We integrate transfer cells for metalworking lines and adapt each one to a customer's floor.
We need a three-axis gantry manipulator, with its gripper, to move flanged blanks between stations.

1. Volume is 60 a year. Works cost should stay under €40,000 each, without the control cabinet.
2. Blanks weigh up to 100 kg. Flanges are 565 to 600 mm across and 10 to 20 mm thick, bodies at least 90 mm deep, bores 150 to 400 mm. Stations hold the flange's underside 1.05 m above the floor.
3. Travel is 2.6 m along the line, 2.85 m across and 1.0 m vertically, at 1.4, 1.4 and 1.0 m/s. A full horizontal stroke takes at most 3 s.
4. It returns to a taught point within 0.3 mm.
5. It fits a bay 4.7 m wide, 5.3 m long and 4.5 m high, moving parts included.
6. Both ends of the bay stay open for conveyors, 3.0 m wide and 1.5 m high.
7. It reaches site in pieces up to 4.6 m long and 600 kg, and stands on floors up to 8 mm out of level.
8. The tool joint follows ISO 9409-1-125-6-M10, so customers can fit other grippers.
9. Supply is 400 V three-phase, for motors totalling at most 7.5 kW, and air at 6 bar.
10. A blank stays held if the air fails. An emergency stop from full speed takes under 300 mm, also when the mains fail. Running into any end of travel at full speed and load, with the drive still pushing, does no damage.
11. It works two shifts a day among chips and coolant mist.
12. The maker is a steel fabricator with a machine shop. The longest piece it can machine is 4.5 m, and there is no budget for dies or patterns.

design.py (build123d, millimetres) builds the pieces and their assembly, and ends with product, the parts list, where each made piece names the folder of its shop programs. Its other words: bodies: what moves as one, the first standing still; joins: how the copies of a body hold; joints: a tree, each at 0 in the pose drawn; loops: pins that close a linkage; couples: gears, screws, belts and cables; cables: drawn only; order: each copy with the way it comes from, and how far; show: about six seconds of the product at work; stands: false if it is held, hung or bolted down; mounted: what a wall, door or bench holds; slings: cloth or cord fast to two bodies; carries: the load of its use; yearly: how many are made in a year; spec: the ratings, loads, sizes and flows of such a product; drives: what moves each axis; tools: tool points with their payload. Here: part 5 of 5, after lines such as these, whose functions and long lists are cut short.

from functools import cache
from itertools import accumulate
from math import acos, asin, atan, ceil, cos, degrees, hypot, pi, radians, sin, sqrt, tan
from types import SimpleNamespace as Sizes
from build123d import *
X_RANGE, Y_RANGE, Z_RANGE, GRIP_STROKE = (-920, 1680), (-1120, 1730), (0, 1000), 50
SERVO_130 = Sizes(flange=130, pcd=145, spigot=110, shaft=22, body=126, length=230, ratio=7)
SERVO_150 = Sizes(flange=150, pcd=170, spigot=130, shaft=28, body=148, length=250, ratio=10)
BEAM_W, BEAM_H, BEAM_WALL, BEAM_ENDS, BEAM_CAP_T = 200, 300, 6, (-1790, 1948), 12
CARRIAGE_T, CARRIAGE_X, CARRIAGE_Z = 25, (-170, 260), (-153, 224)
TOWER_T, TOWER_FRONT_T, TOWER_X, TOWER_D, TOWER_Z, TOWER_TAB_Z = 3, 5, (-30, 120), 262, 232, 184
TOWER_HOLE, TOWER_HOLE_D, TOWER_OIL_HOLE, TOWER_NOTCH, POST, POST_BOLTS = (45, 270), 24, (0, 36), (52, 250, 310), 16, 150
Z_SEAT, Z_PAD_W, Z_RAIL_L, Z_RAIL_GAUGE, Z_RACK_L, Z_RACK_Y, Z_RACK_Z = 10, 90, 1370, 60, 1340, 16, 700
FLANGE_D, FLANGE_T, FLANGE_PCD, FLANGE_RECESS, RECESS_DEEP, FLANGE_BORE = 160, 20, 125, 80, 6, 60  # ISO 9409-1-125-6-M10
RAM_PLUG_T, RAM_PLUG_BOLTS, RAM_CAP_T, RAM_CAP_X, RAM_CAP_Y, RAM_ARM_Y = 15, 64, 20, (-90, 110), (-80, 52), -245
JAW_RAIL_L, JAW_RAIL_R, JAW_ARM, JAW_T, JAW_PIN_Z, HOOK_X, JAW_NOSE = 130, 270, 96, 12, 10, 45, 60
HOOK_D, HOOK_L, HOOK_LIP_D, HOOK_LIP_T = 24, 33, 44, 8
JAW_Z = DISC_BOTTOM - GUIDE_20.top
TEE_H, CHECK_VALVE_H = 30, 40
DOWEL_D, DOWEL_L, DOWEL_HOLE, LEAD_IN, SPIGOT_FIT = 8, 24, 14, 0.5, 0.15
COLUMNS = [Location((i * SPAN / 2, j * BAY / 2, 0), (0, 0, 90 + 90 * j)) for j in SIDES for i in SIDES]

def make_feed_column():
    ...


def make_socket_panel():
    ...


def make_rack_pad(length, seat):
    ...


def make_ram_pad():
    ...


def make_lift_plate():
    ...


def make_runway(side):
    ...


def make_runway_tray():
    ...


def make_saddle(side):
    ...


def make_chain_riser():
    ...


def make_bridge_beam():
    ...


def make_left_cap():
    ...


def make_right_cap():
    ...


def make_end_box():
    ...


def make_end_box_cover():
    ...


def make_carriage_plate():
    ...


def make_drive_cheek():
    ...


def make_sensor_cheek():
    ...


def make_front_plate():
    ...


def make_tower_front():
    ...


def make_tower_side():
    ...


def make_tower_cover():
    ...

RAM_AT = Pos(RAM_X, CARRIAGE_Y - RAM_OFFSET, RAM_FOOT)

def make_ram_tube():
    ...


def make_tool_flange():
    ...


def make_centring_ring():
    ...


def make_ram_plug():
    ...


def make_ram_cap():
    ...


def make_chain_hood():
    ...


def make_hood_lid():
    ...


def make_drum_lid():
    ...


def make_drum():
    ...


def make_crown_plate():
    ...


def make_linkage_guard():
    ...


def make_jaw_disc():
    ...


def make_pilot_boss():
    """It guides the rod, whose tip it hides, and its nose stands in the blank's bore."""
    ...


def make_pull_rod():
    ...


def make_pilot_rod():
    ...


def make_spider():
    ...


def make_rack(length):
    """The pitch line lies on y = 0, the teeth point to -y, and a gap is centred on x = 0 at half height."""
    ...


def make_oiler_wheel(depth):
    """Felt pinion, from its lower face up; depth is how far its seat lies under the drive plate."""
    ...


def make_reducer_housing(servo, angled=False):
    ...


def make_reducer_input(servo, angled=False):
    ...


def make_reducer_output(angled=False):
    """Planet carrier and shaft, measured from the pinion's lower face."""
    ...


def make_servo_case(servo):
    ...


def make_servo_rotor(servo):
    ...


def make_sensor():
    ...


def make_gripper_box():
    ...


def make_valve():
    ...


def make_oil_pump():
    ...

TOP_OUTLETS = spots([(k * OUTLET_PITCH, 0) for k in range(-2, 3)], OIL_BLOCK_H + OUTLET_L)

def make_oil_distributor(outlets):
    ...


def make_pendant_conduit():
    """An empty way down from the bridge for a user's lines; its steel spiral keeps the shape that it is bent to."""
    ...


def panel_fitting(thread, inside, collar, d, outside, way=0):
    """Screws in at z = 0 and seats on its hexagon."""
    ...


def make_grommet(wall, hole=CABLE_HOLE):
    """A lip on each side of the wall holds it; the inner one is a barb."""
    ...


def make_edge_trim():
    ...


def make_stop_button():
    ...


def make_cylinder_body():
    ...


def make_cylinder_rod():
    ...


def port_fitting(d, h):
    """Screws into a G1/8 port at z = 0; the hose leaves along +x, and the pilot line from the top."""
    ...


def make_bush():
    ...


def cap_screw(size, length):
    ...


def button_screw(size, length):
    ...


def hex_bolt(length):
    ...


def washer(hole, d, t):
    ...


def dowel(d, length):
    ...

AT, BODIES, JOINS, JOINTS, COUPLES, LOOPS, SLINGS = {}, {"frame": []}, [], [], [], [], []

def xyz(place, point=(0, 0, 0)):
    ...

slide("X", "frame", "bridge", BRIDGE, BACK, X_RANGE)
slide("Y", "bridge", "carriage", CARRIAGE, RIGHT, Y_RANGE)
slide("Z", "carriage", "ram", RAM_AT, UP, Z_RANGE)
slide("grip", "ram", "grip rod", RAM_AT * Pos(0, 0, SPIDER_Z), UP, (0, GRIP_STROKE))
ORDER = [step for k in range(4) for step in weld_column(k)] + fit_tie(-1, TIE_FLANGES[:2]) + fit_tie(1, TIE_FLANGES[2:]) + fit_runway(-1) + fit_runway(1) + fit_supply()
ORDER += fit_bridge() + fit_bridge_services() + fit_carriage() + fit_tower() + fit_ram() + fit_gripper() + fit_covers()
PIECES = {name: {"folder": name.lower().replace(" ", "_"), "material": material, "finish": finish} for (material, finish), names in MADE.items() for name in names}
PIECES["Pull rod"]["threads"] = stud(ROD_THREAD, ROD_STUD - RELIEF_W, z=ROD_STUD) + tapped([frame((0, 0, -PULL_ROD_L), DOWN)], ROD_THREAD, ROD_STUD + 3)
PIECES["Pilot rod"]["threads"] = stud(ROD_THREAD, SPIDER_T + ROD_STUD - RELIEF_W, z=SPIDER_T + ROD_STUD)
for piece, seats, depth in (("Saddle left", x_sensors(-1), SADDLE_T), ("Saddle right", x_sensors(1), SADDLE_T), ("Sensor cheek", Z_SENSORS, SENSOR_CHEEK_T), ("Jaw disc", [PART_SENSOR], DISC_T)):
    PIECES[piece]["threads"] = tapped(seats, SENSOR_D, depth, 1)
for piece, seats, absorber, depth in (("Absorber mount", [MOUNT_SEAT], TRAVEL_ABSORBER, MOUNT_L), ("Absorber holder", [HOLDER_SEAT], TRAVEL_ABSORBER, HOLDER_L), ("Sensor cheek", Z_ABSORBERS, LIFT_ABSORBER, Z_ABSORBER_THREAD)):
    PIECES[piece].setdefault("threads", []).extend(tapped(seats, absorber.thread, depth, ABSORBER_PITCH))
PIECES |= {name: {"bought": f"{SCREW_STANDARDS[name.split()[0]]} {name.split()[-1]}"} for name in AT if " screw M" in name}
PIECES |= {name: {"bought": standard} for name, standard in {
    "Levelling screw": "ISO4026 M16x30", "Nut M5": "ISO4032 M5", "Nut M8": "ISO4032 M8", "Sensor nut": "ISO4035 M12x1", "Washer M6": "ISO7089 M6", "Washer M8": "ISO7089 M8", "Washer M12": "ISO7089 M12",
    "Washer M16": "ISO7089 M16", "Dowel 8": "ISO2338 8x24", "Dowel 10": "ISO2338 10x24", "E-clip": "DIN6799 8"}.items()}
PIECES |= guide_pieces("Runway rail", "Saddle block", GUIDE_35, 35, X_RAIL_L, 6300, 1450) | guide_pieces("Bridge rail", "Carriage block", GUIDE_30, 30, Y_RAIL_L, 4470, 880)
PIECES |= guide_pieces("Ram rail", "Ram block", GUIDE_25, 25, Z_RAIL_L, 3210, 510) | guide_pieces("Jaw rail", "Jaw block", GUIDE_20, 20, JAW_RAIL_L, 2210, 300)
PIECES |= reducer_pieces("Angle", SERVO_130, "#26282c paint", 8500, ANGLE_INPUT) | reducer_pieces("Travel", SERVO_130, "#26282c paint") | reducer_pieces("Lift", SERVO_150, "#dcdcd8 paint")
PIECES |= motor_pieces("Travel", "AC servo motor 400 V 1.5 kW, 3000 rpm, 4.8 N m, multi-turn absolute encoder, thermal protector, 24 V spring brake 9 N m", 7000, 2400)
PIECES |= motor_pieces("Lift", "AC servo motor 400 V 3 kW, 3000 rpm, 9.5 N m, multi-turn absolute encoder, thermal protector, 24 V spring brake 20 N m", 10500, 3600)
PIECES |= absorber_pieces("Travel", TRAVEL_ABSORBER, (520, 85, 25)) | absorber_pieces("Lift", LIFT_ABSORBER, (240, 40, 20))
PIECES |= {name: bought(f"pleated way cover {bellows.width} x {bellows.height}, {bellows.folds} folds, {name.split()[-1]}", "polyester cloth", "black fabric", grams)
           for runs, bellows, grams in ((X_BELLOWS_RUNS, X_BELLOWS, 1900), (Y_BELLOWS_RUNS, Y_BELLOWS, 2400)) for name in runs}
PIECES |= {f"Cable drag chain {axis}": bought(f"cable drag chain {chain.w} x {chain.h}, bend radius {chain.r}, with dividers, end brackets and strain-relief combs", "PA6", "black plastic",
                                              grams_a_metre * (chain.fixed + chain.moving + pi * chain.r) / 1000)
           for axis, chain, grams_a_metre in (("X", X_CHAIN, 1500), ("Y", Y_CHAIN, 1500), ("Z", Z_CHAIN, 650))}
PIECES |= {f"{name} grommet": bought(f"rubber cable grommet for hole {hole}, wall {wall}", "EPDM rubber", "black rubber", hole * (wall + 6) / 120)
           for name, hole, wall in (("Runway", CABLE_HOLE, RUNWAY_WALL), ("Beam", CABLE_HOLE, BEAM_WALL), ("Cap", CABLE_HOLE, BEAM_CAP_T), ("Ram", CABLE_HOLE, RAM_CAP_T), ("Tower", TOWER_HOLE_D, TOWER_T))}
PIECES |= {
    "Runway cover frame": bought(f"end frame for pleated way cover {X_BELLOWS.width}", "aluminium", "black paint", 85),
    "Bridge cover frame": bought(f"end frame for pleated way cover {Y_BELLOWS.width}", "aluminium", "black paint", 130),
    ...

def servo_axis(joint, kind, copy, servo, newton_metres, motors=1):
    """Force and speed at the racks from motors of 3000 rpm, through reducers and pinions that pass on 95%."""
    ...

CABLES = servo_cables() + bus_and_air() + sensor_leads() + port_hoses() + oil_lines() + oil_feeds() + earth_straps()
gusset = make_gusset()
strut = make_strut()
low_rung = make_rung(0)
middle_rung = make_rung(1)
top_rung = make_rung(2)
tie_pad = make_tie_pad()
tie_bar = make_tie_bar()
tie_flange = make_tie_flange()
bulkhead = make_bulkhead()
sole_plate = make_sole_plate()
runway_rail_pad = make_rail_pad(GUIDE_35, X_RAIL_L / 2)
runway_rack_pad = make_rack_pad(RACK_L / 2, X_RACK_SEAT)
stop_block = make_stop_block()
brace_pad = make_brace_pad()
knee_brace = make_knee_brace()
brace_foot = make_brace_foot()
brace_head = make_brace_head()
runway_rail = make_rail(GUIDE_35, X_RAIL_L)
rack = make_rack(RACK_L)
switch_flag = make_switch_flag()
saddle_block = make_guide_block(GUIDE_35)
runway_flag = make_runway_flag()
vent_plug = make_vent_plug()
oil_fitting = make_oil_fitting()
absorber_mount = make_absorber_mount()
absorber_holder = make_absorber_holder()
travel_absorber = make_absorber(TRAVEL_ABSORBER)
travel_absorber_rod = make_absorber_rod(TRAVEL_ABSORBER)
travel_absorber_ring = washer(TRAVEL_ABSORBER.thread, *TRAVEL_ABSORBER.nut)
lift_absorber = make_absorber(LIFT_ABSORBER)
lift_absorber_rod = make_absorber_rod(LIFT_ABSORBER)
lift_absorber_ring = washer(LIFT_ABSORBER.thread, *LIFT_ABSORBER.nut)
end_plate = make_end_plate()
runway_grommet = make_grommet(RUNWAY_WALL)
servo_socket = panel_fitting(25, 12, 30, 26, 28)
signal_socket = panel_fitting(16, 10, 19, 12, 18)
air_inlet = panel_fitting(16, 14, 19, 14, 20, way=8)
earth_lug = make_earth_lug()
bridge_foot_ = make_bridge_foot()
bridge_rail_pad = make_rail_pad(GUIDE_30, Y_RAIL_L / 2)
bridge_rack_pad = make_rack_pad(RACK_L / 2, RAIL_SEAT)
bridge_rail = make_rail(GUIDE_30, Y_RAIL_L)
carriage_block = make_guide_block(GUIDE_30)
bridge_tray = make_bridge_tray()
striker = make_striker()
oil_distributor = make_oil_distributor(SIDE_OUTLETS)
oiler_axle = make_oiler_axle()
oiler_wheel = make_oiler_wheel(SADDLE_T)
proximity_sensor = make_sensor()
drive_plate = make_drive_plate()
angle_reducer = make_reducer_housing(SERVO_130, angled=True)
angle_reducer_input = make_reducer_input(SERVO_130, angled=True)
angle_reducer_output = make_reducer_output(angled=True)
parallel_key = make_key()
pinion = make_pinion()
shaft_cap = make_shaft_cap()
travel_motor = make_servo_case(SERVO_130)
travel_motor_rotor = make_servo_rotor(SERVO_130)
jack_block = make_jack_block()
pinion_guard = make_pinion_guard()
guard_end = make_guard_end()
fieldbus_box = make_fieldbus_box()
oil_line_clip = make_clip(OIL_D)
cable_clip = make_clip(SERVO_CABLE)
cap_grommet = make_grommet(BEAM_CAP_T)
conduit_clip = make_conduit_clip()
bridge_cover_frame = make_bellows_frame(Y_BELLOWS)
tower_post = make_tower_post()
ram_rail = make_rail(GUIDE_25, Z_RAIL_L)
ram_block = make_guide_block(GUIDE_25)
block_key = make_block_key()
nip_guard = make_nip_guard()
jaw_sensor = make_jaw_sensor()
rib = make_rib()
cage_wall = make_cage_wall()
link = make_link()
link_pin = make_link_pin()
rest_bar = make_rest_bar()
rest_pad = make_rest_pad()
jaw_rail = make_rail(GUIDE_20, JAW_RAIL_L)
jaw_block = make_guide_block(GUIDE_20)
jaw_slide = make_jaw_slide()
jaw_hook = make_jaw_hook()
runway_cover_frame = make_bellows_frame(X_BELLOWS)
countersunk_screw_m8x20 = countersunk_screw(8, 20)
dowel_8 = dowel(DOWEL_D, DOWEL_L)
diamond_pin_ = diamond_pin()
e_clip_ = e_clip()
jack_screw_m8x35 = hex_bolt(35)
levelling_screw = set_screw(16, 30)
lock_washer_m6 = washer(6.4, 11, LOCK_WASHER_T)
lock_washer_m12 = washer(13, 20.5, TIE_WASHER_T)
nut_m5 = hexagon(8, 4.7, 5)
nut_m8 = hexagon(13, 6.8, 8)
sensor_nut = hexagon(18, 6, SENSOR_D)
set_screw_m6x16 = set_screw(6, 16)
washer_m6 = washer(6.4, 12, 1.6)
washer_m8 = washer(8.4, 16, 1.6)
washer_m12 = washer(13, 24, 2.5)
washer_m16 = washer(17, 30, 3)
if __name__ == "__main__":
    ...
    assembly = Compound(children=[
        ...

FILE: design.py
        *[at * gusset for at in AT["Gusset"]],  # Gusset
        *[at * strut for at in AT["Strut"]],  # Strut
        *[at * low_rung for at in AT["Low rung"]],  # Low rung
        *[at * middle_rung for at in AT["Middle rung"]],  # Middle rung
        *[at * top_rung for at in AT["Top rung"]],  # Top rung
        *[at * tie_pad for at in AT["Tie pad"]],  # Tie pad
        *[at * make_feed_column() for at in AT["Feed column"]],  # Feed column
        *[at * tie_bar for at in AT["Tie bar"]],  # Tie bar
        *[at * tie_flange for at in AT["Tie flange"]],  # Tie flange
        *[at * make_runway(-1) for at in AT["Runway left"]],  # Runway left
        *[at * bulkhead for at in AT["Bulkhead"]],  # Bulkhead
        *[at * sole_plate for at in AT["Sole plate"]],  # Sole plate
        *[at * runway_rail_pad for at in AT["Runway rail pad"]],  # Runway rail pad
        *[at * runway_rack_pad for at in AT["Runway rack pad"]],  # Runway rack pad
        *[at * stop_block for at in AT["Stop block"]],  # Stop block
        *[at * brace_pad for at in AT["Brace pad"]],  # Brace pad
        *[at * knee_brace for at in AT["Knee brace"]],  # Knee brace
        *[at * brace_foot for at in AT["Brace foot"]],  # Brace foot
        *[at * brace_head for at in AT["Brace head"]],  # Brace head
        *[at * runway_rail for at in AT["Runway rail"]],  # Runway rail
        *[at * rack for at in AT["Rack"]],  # Rack
        *[at * switch_flag for at in AT["Switch flag"]],  # Switch flag
        *[at * saddle_block for at in AT["Saddle block"]],  # Saddle block
        *[at * runway_flag for at in AT["Runway flag"]],  # Runway flag
        *[at * vent_plug for at in AT["Vent plug"]],  # Vent plug
        *[at * oil_fitting for at in AT["Oil fitting"]],  # Oil fitting
        *[at * end_plate for at in AT["End plate"]],  # End plate
        *[at * make_runway(1) for at in AT["Runway right"]],  # Runway right
        *[at * runway_grommet for at in AT["Runway grommet"]],  # Runway grommet
        *[at * make_socket_panel() for at in AT["Socket panel"]],  # Socket panel
        *[at * servo_socket for at in AT["Servo socket"]],  # Servo socket
        *[at * signal_socket for at in AT["Signal socket"]],  # Signal socket
        *[at * air_inlet for at in AT["Air inlet"]],  # Air inlet
        *[at * make_stop_button() for at in AT["Stop button"]],  # Stop button
        *[at * make_runway_tray() for at in AT["Runway tray"]],  # Runway tray
        *[at * earth_lug for at in AT["Earth lug"]],  # Earth lug
        *[at * make_bridge_beam() for at in AT["Bridge beam"]],  # Bridge beam
        *[at * bridge_foot_ for at in AT["Bridge foot"]],  # Bridge foot
        *[at * make_left_cap() for at in AT["Left cap"]],  # Left cap
        *[at * make_right_cap() for at in AT["Right cap"]],  # Right cap
        *[at * make_end_box() for at in AT["End box"]],  # End box
        *[at * make_end_box_cover() for at in AT["End box cover"]],  # End box cover
        *[at * bridge_rail_pad for at in AT["Bridge rail pad"]],  # Bridge rail pad
        *[at * bridge_rack_pad for at in AT["Bridge rack pad"]],  # Bridge rack pad
        *[at * bridge_rail for at in AT["Bridge rail"]],  # Bridge rail
        *[at * carriage_block for at in AT["Carriage block"]],  # Carriage block
        *[at * bridge_tray for at in AT["Bridge tray"]],  # Bridge tray
        *[at * make_saddle(-1) for at in AT["Saddle left"]],  # Saddle left
        *[at * striker for at in AT["Striker"]],  # Striker
        *[at * absorber_mount for at in AT["Absorber mount"]],  # Absorber mount
        *[at * absorber_holder for at in AT["Absorber holder"]],  # Absorber holder
        *[at * travel_absorber for at in AT["Travel absorber"]],  # Travel absorber
        *[at * travel_absorber_rod for at in AT["Travel absorber rod"]],  # Travel absorber rod
        *[at * travel_absorber_ring for at in AT["Travel absorber ring"]],  # Travel absorber ring
        *[at * lift_absorber for at in AT["Lift absorber"]],  # Lift absorber
        *[at * lift_absorber_rod for at in AT["Lift absorber rod"]],  # Lift absorber rod
        *[at * lift_absorber_ring for at in AT["Lift absorber ring"]],  # Lift absorber ring
        *[at * oil_distributor for at in AT["Oil distributor"]],  # Oil distributor
        *[at * make_oil_distributor(TOP_OUTLETS) for at in AT["Lift oil distributor"]],  # Lift oil distributor
        *[at * oiler_axle for at in AT["Oiler axle"]],  # Oiler axle
        *[at * oiler_wheel for at in AT["Oiler wheel"]],  # Oiler wheel
        *[at * make_saddle(1) for at in AT["Saddle right"]],  # Saddle right
        *[at * make_chain_riser() for at in AT["Chain riser"]],  # Chain riser
        *[at * proximity_sensor for at in AT["Proximity sensor"]],  # Proximity sensor
        *[at * make_sensor() for at in AT["Part sensor"]],  # Part sensor
        *[at * drive_plate for at in AT["Drive plate"]],  # Drive plate
        *[at * angle_reducer for at in AT["Angle reducer"]],  # Angle reducer
        *[at * angle_reducer_input for at in AT["Angle reducer input"]],  # Angle reducer input
        *[at * angle_reducer_output for at in AT["Angle reducer output"]],  # Angle reducer output
        *[at * parallel_key for at in AT["Parallel key"]],  # Parallel key
        *[at * pinion for at in AT["Pinion"]],  # Pinion
        *[at * shaft_cap for at in AT["Shaft cap"]],  # Shaft cap
        *[at * travel_motor for at in AT["Travel motor"]],  # Travel motor
        *[at * travel_motor_rotor for at in AT["Travel motor rotor"]],  # Travel motor rotor
        *[at * jack_block for at in AT["Jack block"]],  # Jack block
        *[at * pinion_guard for at in AT["Pinion guard"]],  # Pinion guard
        *[at * guard_end for at in AT["Guard end"]],  # Guard end
        *[at * fieldbus_box for at in AT["Fieldbus box"]],  # Fieldbus box
        *[at * make_oil_pump() for at in AT["Oil pump"]],  # Oil pump
        *[at * oil_line_clip for at in AT["Oil line clip"]],  # Oil line clip
        *[at * cable_clip for at in AT["Cable clip"]],  # Cable clip
        *[at * make_grommet(BEAM_WALL) for at in AT["Beam grommet"]],  # Beam grommet
        *[at * cap_grommet for at in AT["Cap grommet"]],  # Cap grommet
        *[at * make_grommet(RAM_CAP_T) for at in AT["Ram grommet"]],  # Ram grommet
        *[at * make_pendant_conduit() for at in AT["Pendant conduit"]],  # Pendant conduit
        *[at * conduit_clip for at in AT["Conduit clip"]],  # Conduit clip
        *[at * make_carriage_plate() for at in AT["Carriage plate"]],  # Carriage plate
        *[at * make_oiler_wheel(CARRIAGE_T) for at in AT["Carriage oiler wheel"]],  # Carriage oiler wheel
        *[at * make_drive_cheek() for at in AT["Drive cheek"]],  # Drive cheek
        *[at * make_sensor_cheek() for at in AT["Sensor cheek"]],  # Sensor cheek
        *[at * bridge_cover_frame for at in AT["Bridge cover frame"]],  # Bridge cover frame
        *[at * make_reducer_housing(SERVO_130) for at in AT["Travel reducer"]],  # Travel reducer
        *[at * make_reducer_input(SERVO_130) for at in AT["Travel reducer input"]],  # Travel reducer input
        *[at * make_reducer_output() for at in AT["Travel reducer output"]],  # Travel reducer output
        *[at * make_tower_front() for at in AT["Tower front"]],  # Tower front
        *[at * make_tower_side() for at in AT["Tower side"]],  # Tower side
        *[at * tower_post for at in AT["Tower post"]],  # Tower post
        *[at * make_grommet(TOWER_T, TOWER_HOLE_D) for at in AT["Tower grommet"]],  # Tower grommet
        *[at * make_tower_cover() for at in AT["Tower cover"]],  # Tower cover
        *[at * make_edge_trim() for at in AT["Edge trim"]],  # Edge trim
        *[at * make_ram_tube() for at in AT["Ram tube"]],  # Ram tube
        *[at * make_tool_flange() for at in AT["Tool flange"]],  # Tool flange
        *[at * make_ram_plug() for at in AT["Ram plug"]],  # Ram plug
        *[at * make_ram_pad() for at in AT["Ram rail pad"]],  # Ram rail pad
        *[at * make_rack_pad(Z_RACK_L, Z_SEAT) for at in AT["Ram rack pad"]],  # Ram rack pad
        *[at * ram_rail for at in AT["Ram rail"]],  # Ram rail
        *[at * ram_block for at in AT["Ram block"]],  # Ram block
        *[at * make_rack(Z_RACK_L) for at in AT["Ram rack"]],  # Ram rack
        *[at * make_front_plate() for at in AT["Front plate"]],  # Front plate
        *[at * block_key for at in AT["Block key"]],  # Block key
        *[at * make_lift_plate() for at in AT["Lift plate"]],  # Lift plate
        *[at * make_reducer_housing(SERVO_150) for at in AT["Lift reducer"]],  # Lift reducer
        *[at * make_reducer_input(SERVO_150) for at in AT["Lift reducer input"]],  # Lift reducer input
        *[at * make_reducer_output() for at in AT["Lift reducer output"]],  # Lift reducer output
        *[at * make_servo_case(SERVO_150) for at in AT["Lift motor"]],  # Lift motor
        *[at * make_servo_rotor(SERVO_150) for at in AT["Lift motor rotor"]],  # Lift motor rotor
        *[at * nip_guard for at in AT["Nip guard"]],  # Nip guard
        *[at * make_ram_cap() for at in AT["Ram cap"]],  # Ram cap
        *[at * make_chain_hood() for at in AT["Chain hood"]],  # Chain hood
        *[at * make_hood_lid() for at in AT["Hood lid"]],  # Hood lid
        *[at * make_crown_plate() for at in AT["Crown plate"]],  # Crown plate
        *[at * make_cylinder_body() for at in AT["Air cylinder"]],  # Air cylinder
        *[at * make_cylinder_rod() for at in AT["Cylinder rod"]],  # Cylinder rod
        *[at * jaw_sensor for at in AT["Jaw sensor"]],  # Jaw sensor
        *[at * port_fitting(14, TEE_H) for at in AT["Port tee"]],  # Port tee
        *[at * port_fitting(16, CHECK_VALVE_H) for at in AT["Check valve"]],  # Check valve
        *[at * make_valve() for at in AT["Valve"]],  # Valve
        *[at * make_gripper_box() for at in AT["Gripper box"]],  # Gripper box
        *[at * make_drum() for at in AT["Drum"]],  # Drum
        *[at * panel_fitting(16, 10, 19, 17, 22, way=5) for at in AT["Cable gland"]],  # Cable gland
        *[at * make_pull_rod() for at in AT["Pull rod"]],  # Pull rod
        *[at * make_spider() for at in AT["Spider"]],  # Spider
        *[at * make_pilot_rod() for at in AT["Pilot rod"]],  # Pilot rod
        *[at * rib for at in AT["Rib"]],  # Rib
        *[at * cage_wall for at in AT["Cage wall"]],  # Cage wall
        *[at * make_linkage_guard() for at in AT["Linkage guard"]],  # Linkage guard
        *[at * link for at in AT["Link"]],  # Link
        *[at * link_pin for at in AT["Link pin"]],  # Link pin
        *[at * make_jaw_disc() for at in AT["Jaw disc"]],  # Jaw disc
        *[at * make_pilot_boss() for at in AT["Pilot boss"]],  # Pilot boss
        *[at * make_bush() for at in AT["Pilot bush"]],  # Pilot bush
        *[at * rest_bar for at in AT["Rest bar"]],  # Rest bar
        *[at * rest_pad for at in AT["Rest pad"]],  # Rest pad
        *[at * jaw_rail for at in AT["Jaw rail"]],  # Jaw rail
        *[at * jaw_block for at in AT["Jaw block"]],  # Jaw block
        *[at * jaw_slide for at in AT["Jaw slide"]],  # Jaw slide
        *[at * jaw_hook for at in AT["Jaw hook"]],  # Jaw hook

        *[at * make_centring_ring() for at in AT["Centring ring"]],  # Centring ring
        *[at * make_drum_lid() for at in AT["Drum lid"]],  # Drum lid
        *[at * runway_cover_frame for at in AT["Runway cover frame"]],  # Runway cover frame
        *[at * washer(22, 28, 4) for at in AT["Button ring nut"]],  # Button ring nut
        *[at * button_screw(5, 8) for at in AT["Button screw M5x8"]],  # Button screw M5x8
        *[at * button_screw(5, 12) for at in AT["Button screw M5x12"]],  # Button screw M5x12
        *[at * button_screw(5, 16) for at in AT["Button screw M5x16"]],  # Button screw M5x16
        *[at * button_screw(5, 20) for at in AT["Button screw M5x20"]],  # Button screw M5x20
        *[at * button_screw(6, 12) for at in AT["Button screw M6x12"]],  # Button screw M6x12
        *[at * button_screw(6, 16) for at in AT["Button screw M6x16"]],  # Button screw M6x16
        *[at * cap_screw(4, 16) for at in AT["Cap screw M4x16"]],  # Cap screw M4x16
        *[at * cap_screw(5, 12) for at in AT["Cap screw M5x12"]],  # Cap screw M5x12
        *[at * cap_screw(5, 16) for at in AT["Cap screw M5x16"]],  # Cap screw M5x16
        *[at * cap_screw(5, 20) for at in AT["Cap screw M5x20"]],  # Cap screw M5x20
        *[at * cap_screw(5, 25) for at in AT["Cap screw M5x25"]],  # Cap screw M5x25
        *[at * cap_screw(5, 30) for at in AT["Cap screw M5x30"]],  # Cap screw M5x30
        *[at * cap_screw(5, 35) for at in AT["Cap screw M5x35"]],  # Cap screw M5x35
        *[at * cap_screw(5, 40) for at in AT["Cap screw M5x40"]],  # Cap screw M5x40
        *[at * cap_screw(6, 10) for at in AT["Cap screw M6x10"]],  # Cap screw M6x10
        *[at * cap_screw(6, 12) for at in AT["Cap screw M6x12"]],  # Cap screw M6x12
        *[at * cap_screw(6, 20) for at in AT["Cap screw M6x20"]],  # Cap screw M6x20
        *[at * cap_screw(6, 25) for at in AT["Cap screw M6x25"]],  # Cap screw M6x25
        *[at * cap_screw(6, 30) for at in AT["Cap screw M6x30"]],  # Cap screw M6x30
        *[at * cap_screw(6, 45) for at in AT["Cap screw M6x45"]],  # Cap screw M6x45
        *[at * cap_screw(8, 20) for at in AT["Cap screw M8x20"]],  # Cap screw M8x20
        *[at * cap_screw(8, 25) for at in AT["Cap screw M8x25"]],  # Cap screw M8x25
        *[at * cap_screw(8, 30) for at in AT["Cap screw M8x30"]],  # Cap screw M8x30
        *[at * cap_screw(8, 35) for at in AT["Cap screw M8x35"]],  # Cap screw M8x35
        *[at * cap_screw(8, 65) for at in AT["Cap screw M8x65"]],  # Cap screw M8x65
        *[at * cap_screw(10, 20) for at in AT["Cap screw M10x20"]],  # Cap screw M10x20
        *[at * cap_screw(10, 25) for at in AT["Cap screw M10x25"]],  # Cap screw M10x25
        *[at * cap_screw(10, 30) for at in AT["Cap screw M10x30"]],  # Cap screw M10x30
        *[at * cap_screw(10, 35) for at in AT["Cap screw M10x35"]],  # Cap screw M10x35
        *[at * cap_screw(12, 25) for at in AT["Cap screw M12x25"]],  # Cap screw M12x25
        *[at * cap_screw(12, 30) for at in AT["Cap screw M12x30"]],  # Cap screw M12x30
        *[at * cap_screw(12, 35) for at in AT["Cap screw M12x35"]],  # Cap screw M12x35
        *[at * cap_screw(12, 180) for at in AT["Cap screw M12x180"]],  # Cap screw M12x180
        *[at * cap_screw(16, 35) for at in AT["Cap screw M16x35"]],  # Cap screw M16x35
        *[at * countersunk_screw_m8x20 for at in AT["Countersunk screw M8x20"]],  # Countersunk screw M8x20
        *[at * dowel_8 for at in AT["Dowel 8"]],  # Dowel 8
        *[at * dowel(10, DOWEL_L) for at in AT["Dowel 10"]],  # Dowel 10
        *[at * diamond_pin_ for at in AT["Diamond pin"]],  # Diamond pin
        *[at * e_clip_ for at in AT["E-clip"]],  # E-clip
        *[at * jack_screw_m8x35 for at in AT["Jack screw M8x35"]],  # Jack screw M8x35
        *[at * hex_bolt(50) for at in AT["Jack screw M8x50"]],  # Jack screw M8x50
        *[at * levelling_screw for at in AT["Levelling screw"]],  # Levelling screw
        *[at * lock_washer_m6 for at in AT["Lock washer M6"]],  # Lock washer M6
        *[at * lock_washer_m12 for at in AT["Lock washer M12"]],  # Lock washer M12
        *[at * nut_m5 for at in AT["Nut M5"]],  # Nut M5
        *[at * nut_m8 for at in AT["Nut M8"]],  # Nut M8
        *[at * sensor_nut for at in AT["Sensor nut"]],  # Sensor nut
        *[at * set_screw_m6x16 for at in AT["Set screw M6x16"]],  # Set screw M6x16
        *[at * washer_m6 for at in AT["Washer M6"]],  # Washer M6
        *[at * washer_m8 for at in AT["Washer M8"]],  # Washer M8
        *[at * washer_m12 for at in AT["Washer M12"]],  # Washer M12
        *[at * washer_m16 for at in AT["Washer M16"]],  # Washer M16
    ])

product = {
    "name": "High-speed gantry manipulator",
    "yearly": 60,
    "pieces": PIECES,
    "bodies": BODIES,
    "joins": JOINS,
    "joints": JOINTS,
    "couples": COUPLES,
    "loops": LOOPS,
    "slings": SLINGS,
    "drives": [
        servo_axis("X", "Travel", 1, SERVO_130, 4.8, motors=2),  # the right motor runs in step with the left one that is named
        servo_axis("Y", "Travel", 3, SERVO_130, 4.8),
        servo_axis("Z", "Lift", 1, SERVO_150, 9.5),
        {"joint": "grip", "by": ["Air cylinder-1", "Cylinder rod-1"], "rated": 2830, "peak": 2830, "speed": 100},  # at 6 bar
    ],
    "tools": [{"on": "Jaw disc-1", "at": xyz(RAM_AT, (0, 0, JAW_Z - JAW_T - HOOK_L)), "payload_kg": 100}],
    # Supply rails, all from the cabinet, which holds their breakers and fuses, to the socket panel on the rear right column:
    #   Earth: the cabinet's 10 mm2 lead is crimped into the lug below the panel, and a strap leads on to the right runway; bare head plates and the tie bars' serrated
    #     washers join the rest of the frame. 6 mm2 leads go through the three chains to bridge, tower and ram; earth cores reach the panel and every motor.
    #   400 V three-phase, 20 A breaker: four servo drives with braking resistors, safe stop 1 and safe torque off; X left, X right and Y 3.5 A rated, 10.5 A peak; Z 7 A rated, 21 A peak.
    #     One hybrid cable a motor on a keyed 30 A socket: 4 x 1 mm2 for X and Y, 4 x 2.5 mm2 for Z, each with a shielded encoder pair and a brake pair.
    #   24 V 4 A: the four spring brakes (X left, X right and Y 0.75 A, Z 1 A), each from its drive's brake output through the safety relay, in its hybrid cable.
    #   24 V, fused at 4 A, with the fieldbus, in two pairs. Inputs: bridge box (X references and limits), carriage box (Y and Z references and limits), gripper box (two jaw sensors,
    #     part sensor). Outputs, which the safety relay switches off: the oil pump's 0.9 A and two valve coils of 0.1 A.
    #   24 V two-channel stop circuit: the stop button, by the second signal socket, in series at the cabinet with the cell's gate switches, light curtain and further buttons, and with the
    #     stop and enabling switch of the pendant, which plugs into the cabinet. The drives brake at peak force (X in 140 mm, Y in 115); after 0.3 s the safety relay takes
    #     the torque off and drops all four brakes. If the mains fail, the brakes alone stop X in 210 mm and Y in 175.
    #   Air, 6 bar, through a dump valve in the cabinet that the safety relay opens: inlet, three chains, the drum's inlet, valve; from there through the tee to the cap end, which opens,
    #     or through the check valve to the rod end, which grips, and stays shut in when the air is dumped.
    #   Oil: pump, four distributors, a metered line to each of the twelve guide blocks and four felt pinions.
    "cables": CABLES,
    "order": ORDER,
    "show": [
        {"move": {"grip": GRIP_STROKE}, "seconds": 0.5},
        {"move": {"Z": 600}, "seconds": 1},
        {"move": {"X": 1550, "Y": 1500}, "seconds": 2.1},
        {"move": {"Z": 0}, "seconds": 1},
        {"move": {"grip": 0}, "seconds": 0.5},
        {"move": {"Z": 600}, "seconds": 1},
    ],
    # The blank is a flanged wheel or ring, taken by its flange, 565 to 600 across and 10 to 20 thick; its body is 90 or more deep, with a bore of 150 to 400.
    "carries": [{"on": ["Jaw hook-1", "Jaw hook-2", "Jaw hook-3"], "newtons": 1000}],
    "stands": False,
    "mounted": [f"Foot plate-{k + 1}" for k in range(len(COLUMNS))],  # each by six M20 anchors, which are set on site
    "spec": {
        "grams": 1670000,
        "volts": 400,
        "watts": 7500,
        "mates": [["Tool flange-1", f"PCD {FLANGE_PCD}"]],
        "work": [{"drive": "grip", "by": "fluid", "out": "jaw 1", "travel": 30, "newtons": 350, "rated": 2830}],
    },
}
